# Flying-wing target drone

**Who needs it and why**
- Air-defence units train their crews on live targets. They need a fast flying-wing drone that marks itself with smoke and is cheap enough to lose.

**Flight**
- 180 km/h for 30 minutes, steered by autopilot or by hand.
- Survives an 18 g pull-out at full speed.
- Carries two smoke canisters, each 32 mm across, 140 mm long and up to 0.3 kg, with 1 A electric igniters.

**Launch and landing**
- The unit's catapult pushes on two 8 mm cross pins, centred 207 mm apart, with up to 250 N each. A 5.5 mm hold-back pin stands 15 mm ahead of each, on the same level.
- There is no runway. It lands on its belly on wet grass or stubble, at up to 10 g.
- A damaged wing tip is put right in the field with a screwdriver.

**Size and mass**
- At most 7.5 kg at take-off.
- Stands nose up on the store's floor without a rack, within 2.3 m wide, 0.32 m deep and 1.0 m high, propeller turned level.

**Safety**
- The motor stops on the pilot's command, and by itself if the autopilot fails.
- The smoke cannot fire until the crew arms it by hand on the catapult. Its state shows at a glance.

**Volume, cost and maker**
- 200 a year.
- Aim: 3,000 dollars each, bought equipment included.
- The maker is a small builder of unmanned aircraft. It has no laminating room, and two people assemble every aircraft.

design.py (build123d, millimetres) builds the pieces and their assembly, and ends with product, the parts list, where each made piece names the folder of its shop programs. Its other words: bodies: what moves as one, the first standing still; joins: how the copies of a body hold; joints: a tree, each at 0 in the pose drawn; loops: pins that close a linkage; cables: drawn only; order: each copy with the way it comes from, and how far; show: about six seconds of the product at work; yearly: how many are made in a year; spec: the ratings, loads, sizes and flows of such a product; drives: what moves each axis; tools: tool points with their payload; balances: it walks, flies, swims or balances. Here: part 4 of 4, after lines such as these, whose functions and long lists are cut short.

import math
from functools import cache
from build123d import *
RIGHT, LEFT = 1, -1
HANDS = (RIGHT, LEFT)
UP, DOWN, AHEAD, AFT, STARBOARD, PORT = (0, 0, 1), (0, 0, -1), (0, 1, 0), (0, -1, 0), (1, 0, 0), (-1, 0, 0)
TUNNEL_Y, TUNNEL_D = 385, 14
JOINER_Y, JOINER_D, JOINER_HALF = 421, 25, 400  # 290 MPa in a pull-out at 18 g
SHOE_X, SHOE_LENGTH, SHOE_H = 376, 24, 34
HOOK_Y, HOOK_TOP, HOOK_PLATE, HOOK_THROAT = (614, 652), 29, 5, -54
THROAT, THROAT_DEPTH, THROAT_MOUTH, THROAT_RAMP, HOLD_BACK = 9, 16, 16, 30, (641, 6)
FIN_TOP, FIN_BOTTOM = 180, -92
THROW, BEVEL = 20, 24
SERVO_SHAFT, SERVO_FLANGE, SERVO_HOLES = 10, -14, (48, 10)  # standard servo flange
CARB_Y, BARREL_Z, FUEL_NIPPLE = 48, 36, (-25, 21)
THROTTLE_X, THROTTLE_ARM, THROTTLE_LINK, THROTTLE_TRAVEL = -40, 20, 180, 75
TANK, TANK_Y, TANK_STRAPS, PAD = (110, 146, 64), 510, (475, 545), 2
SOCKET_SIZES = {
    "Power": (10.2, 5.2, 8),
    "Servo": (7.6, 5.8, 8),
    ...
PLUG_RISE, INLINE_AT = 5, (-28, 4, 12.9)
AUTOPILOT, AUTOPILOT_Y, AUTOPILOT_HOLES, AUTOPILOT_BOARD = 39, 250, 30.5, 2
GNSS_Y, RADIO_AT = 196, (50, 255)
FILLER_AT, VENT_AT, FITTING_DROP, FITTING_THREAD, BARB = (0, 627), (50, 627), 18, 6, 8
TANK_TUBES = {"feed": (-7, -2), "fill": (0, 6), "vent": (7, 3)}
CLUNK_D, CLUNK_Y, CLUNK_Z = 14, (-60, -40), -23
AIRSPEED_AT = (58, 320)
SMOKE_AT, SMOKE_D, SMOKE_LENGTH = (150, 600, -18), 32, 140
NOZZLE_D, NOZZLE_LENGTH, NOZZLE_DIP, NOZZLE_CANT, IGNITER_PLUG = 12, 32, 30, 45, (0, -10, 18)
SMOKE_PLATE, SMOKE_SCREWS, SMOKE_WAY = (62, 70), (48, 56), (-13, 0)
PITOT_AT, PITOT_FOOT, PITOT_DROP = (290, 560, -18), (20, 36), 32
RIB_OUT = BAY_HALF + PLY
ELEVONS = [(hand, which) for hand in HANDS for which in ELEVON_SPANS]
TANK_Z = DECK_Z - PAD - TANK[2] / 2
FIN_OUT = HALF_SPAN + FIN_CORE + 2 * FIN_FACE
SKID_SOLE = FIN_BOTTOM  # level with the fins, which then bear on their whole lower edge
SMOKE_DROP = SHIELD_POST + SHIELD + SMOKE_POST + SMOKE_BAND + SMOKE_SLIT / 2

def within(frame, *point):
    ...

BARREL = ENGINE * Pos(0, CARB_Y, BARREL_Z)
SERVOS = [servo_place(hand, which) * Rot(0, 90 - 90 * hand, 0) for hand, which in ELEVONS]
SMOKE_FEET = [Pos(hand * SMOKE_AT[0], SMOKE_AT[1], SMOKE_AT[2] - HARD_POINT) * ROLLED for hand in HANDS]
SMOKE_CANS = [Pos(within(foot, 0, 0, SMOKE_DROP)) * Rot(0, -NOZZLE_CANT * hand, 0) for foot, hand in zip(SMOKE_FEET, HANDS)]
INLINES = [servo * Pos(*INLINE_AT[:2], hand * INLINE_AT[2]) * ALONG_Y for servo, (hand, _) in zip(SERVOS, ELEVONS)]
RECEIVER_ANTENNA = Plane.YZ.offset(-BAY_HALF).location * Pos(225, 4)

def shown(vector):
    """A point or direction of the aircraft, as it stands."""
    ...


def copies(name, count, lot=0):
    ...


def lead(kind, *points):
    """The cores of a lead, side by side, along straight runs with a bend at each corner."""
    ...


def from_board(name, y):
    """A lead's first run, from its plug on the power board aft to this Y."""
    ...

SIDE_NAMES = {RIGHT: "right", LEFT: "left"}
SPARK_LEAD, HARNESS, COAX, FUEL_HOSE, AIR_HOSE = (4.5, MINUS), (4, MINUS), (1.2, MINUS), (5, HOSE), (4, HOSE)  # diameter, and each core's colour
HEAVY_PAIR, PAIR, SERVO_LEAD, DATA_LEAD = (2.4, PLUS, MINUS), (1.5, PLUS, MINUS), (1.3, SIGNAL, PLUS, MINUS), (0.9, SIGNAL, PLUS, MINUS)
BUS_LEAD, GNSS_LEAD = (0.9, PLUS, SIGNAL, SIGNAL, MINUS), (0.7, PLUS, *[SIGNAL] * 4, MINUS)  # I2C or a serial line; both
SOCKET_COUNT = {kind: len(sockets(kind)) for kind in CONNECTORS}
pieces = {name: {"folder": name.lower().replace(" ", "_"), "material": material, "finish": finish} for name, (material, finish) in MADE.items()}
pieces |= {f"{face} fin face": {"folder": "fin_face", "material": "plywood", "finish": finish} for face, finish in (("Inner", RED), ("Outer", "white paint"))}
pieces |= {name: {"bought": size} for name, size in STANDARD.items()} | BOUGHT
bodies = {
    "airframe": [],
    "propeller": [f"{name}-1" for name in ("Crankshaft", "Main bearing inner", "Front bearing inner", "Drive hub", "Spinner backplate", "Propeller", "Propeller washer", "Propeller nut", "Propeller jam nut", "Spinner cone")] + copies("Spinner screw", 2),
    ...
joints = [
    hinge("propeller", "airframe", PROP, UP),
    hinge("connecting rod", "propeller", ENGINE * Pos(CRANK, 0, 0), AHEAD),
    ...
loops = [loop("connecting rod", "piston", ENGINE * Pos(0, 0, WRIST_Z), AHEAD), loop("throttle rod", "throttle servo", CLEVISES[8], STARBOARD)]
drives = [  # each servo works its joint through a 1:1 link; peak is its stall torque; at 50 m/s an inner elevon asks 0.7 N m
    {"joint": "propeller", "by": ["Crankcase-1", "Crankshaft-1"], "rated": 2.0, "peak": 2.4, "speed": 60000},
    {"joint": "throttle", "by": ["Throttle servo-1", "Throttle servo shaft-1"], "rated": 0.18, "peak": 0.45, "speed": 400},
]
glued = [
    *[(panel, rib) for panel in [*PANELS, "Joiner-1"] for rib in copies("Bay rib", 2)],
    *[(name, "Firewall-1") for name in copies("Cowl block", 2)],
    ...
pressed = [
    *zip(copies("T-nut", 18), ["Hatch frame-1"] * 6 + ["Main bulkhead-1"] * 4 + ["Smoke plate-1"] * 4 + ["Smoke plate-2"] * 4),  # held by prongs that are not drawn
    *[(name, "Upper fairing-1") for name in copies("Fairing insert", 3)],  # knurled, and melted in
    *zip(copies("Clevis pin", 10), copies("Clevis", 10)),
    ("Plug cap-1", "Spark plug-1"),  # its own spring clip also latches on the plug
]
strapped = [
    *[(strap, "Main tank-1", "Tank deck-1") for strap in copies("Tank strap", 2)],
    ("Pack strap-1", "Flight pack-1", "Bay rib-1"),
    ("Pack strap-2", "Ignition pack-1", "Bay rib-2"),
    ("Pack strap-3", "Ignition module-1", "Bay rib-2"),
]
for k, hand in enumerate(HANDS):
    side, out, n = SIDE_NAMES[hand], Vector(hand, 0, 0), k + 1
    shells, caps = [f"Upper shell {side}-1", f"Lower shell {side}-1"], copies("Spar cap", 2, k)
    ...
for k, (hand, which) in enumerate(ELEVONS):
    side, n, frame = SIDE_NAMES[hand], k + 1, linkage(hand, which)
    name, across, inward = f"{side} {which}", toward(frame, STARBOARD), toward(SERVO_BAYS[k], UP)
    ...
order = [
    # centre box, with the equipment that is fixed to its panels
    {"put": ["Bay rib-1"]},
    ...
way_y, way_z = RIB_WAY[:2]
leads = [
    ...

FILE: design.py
    lead(COAX, (-RADIO_AT[0] - 12, RADIO_AT[1] - 10, -5), (-72, RADIO_AT[1] - 10, -5), within(RECEIVER_ANTENNA, 0, 0, 14), within(RECEIVER_ANTENNA, 0, 0, 2.8)),
    lead(BUS_LEAD, (AIRSPEED_AT[0] - 7, AIRSPEED_AT[1] - 7, -6), (7, 311, 3), (7, AUTOPILOT_Y + AUTOPILOT / 2, 4)),
    # pitot pressure, a hose
    lead(AIR_HOSE, Vector(PITOT_AT) + Vector(0, 0, BARB), (*PITOT_AT[:2], 12), (306, 462, 16), (306, 406, 16), (280, TUNNEL_Y, 3.5), (190, TUNNEL_Y, 3.5), (125, way_y - 6, way_z), (AIRSPEED_AT[0], way_y - 6, way_z - 4), (AIRSPEED_AT[0], AIRSPEED_AT[1] + 9, -7)),
]

for servo, inline, (hand, which) in zip(SERVOS, INLINES, ELEVONS):  # elevon servos: each one's own lead to its plug, then through the tunnel
    x, y, z = INLINE_AT
    shift, front = 2.2 if which == "outer" else -2.2, SERVO_SHAFT + 20
    own = [within(servo, u, v, hand * w) for u, v, w in ((-37, front, 2), (-37, front + 7, 2), (x, front + 7, z))]
    leads.append(lead(SERVO_LEAD, *own, within(inline, 0, 0, SOCKET_SIZES["Servo"][2] + PLUG_RISE)))
    slack = [within(servo, u, v, hand * w) for u, v, w in ((x, y, z), (x, y - 10, z), (x - 24, y - 10, z), (x - 24, front, 8))]
    run = [(slack[-1].X - hand * 4, TUNNEL_Y + shift, -2), (hand * 190, TUNNEL_Y + shift, -2), (hand * 125, way_y + 3 + shift, 0)]
    leads.append(lead(SERVO_LEAD, *slack, *run, *from_board(f"{SIDE_NAMES[hand]} {which}", way_y + 3 + shift)[::-1]))
for can, hand in zip(SMOKE_CANS, HANDS):  # smoke igniters, through the spar web
    plug = within(can, *IGNITER_PLUG)
    run = [plug, *[(plug.X, SMOKE_AT[1] + SMOKE_WAY[1], z) for z in (plug.Z, 16)], (hand * 140, way_y + 2, 16), (hand * 115, way_y + 2, 8), (hand * 90, way_y + 2, 8)]
    leads.append(lead(PAIR, *run, *from_board(f"{SIDE_NAMES[hand]} smoke", way_y + 2)[::-1]))


def flying(turns, throttle, right, left):
    surfaces = {f"{SIDE_NAMES[hand]} {which} elevon": right if hand == RIGHT else left for hand, which in ELEVONS}
    return {"move": {"propeller": 360 * turns, "throttle": throttle, **surfaces}, "seconds": 1, "steady": True}


product = {
    "name": "Flying-wing target drone",
    "yearly": 200,
    "pieces": pieces,
    "bodies": bodies,
    "joins": [
        *[[*pair, "glue"] for pair in glued],
        *[[*pair, "press"] for pair in pressed],
        *[[strap, held, "tie"] for strap, held, _ in strapped],
        *[[strap, panel, "glue"] for strap, _, panel in strapped],
        *[[name, "Hatch frame-1", "snap"] for name in copies("Switch", 3)],
        *[[name, plate, "snap"] for name in copies("Damper", 4) for plate in ("Avionics tray-1", "Autopilot-1")],
        *[[socket, "Power board-1", "solder"] for kind, count in SOCKET_COUNT.items() for socket in copies(f"{kind} socket", count)],
        *[[half, can, "clamp"] for k, can in enumerate(copies("Smoke generator", 2)) for half in copies("Smoke clamp", 4, k)],
        ["Split ring-1", "Safety pin-1", "linked"],
        ["Split ring-1", "Eyelet-1", "linked"],
        ["Split ring-1", "Ribbon-1", "linked"],
        ["Eyelet-1", "Ribbon-1", "crimp"],
    ],
    "joints": joints,
    "loops": loops,
    "drives": drives,
    "tools": [{"on": clamp, "at": shown(within(foot, 0, 0, SMOKE_DROP)), "payload_kg": 0.3} for clamp, foot in zip(copies("Smoke clamp", 8)[::4], SMOKE_FEET)],
    "balances": True,  # it flies, with its centre of gravity at 20% of the mean chord and its neutral point at 24%
    "cables": [core for cores in leads for core in cores],
    "order": order,
    "show": [
        {"move": {"propeller": 360, "safety pin": 40}, "seconds": 0.7, "steady": True},
        flying(2, THROTTLE_TRAVEL / 2, 0, 0),
        flying(5, THROTTLE_TRAVEL / 2, -THROW, -THROW),
        flying(8, THROTTLE_TRAVEL / 2, -THROW, THROW),
        flying(11, THROTTLE_TRAVEL / 2, THROW, -THROW),
        flying(13, 0, THROW, THROW),
        flying(14, -THROTTLE_TRAVEL / 2, 0, 0),
    ],
    "spec": {
        "size": [2 * FIN_OUT, FIN_TOP - FIN_BOTTOM, 900],
        "grams": 5250,
        "volts": 6.6,
        "run_hours": 0.5,
        "flows": [
            {"of": "air", "bar": 0, "in": shown(within(BARREL, 0, 0, 18)), "out": shown(within(BARREL, 0, 0, -22)), "open": {"throttle": THROTTLE_TRAVEL / 2}, "bore": 8},
            {"of": "petrol", "bar": 0, "in": shown((TANK_TUBES["feed"][0], TANK_Y + CLUNK_Y[0] + 2, TANK_Z + CLUNK_Z)), "out": shown(within(BARREL, FUEL_NIPPLE[0], -2, FUEL_NIPPLE[1])), "bore": 2},
        ],
        "loads": [
            *[{"on": hook, "newtons": 250, "way": shown(AHEAD), "at": shown((hand * (RIB_OUT + HOOK_PLATE / 2), HOOK_Y[0] + THROAT_DEPTH, HOOK_THROAT))} for hook, hand in zip(copies("Launch hook", 2), HANDS)],
            *[{"on": skid, "newtons": 270, "way": shown(UP), "at": shown((hand * (RIB_OUT + HOOK_PLATE / 2), sum(HOOK_Y) / 2, SKID_SOLE))} for skid, hand in zip(copies("Skid", 2), HANDS)],  # a landing at 10 g
            {"on": "Joiner-1", "newtons": 440, "way": shown(UP), "at": shown((SHOE_X + SHOE_LENGTH / 2, JOINER_Y, 0))},  # 126 N m at the bay rib, a pull-out at 18 g
            {"on": "Crankcase-1", "newtons": 60, "way": shown(AHEAD)},
        ],
    },
}
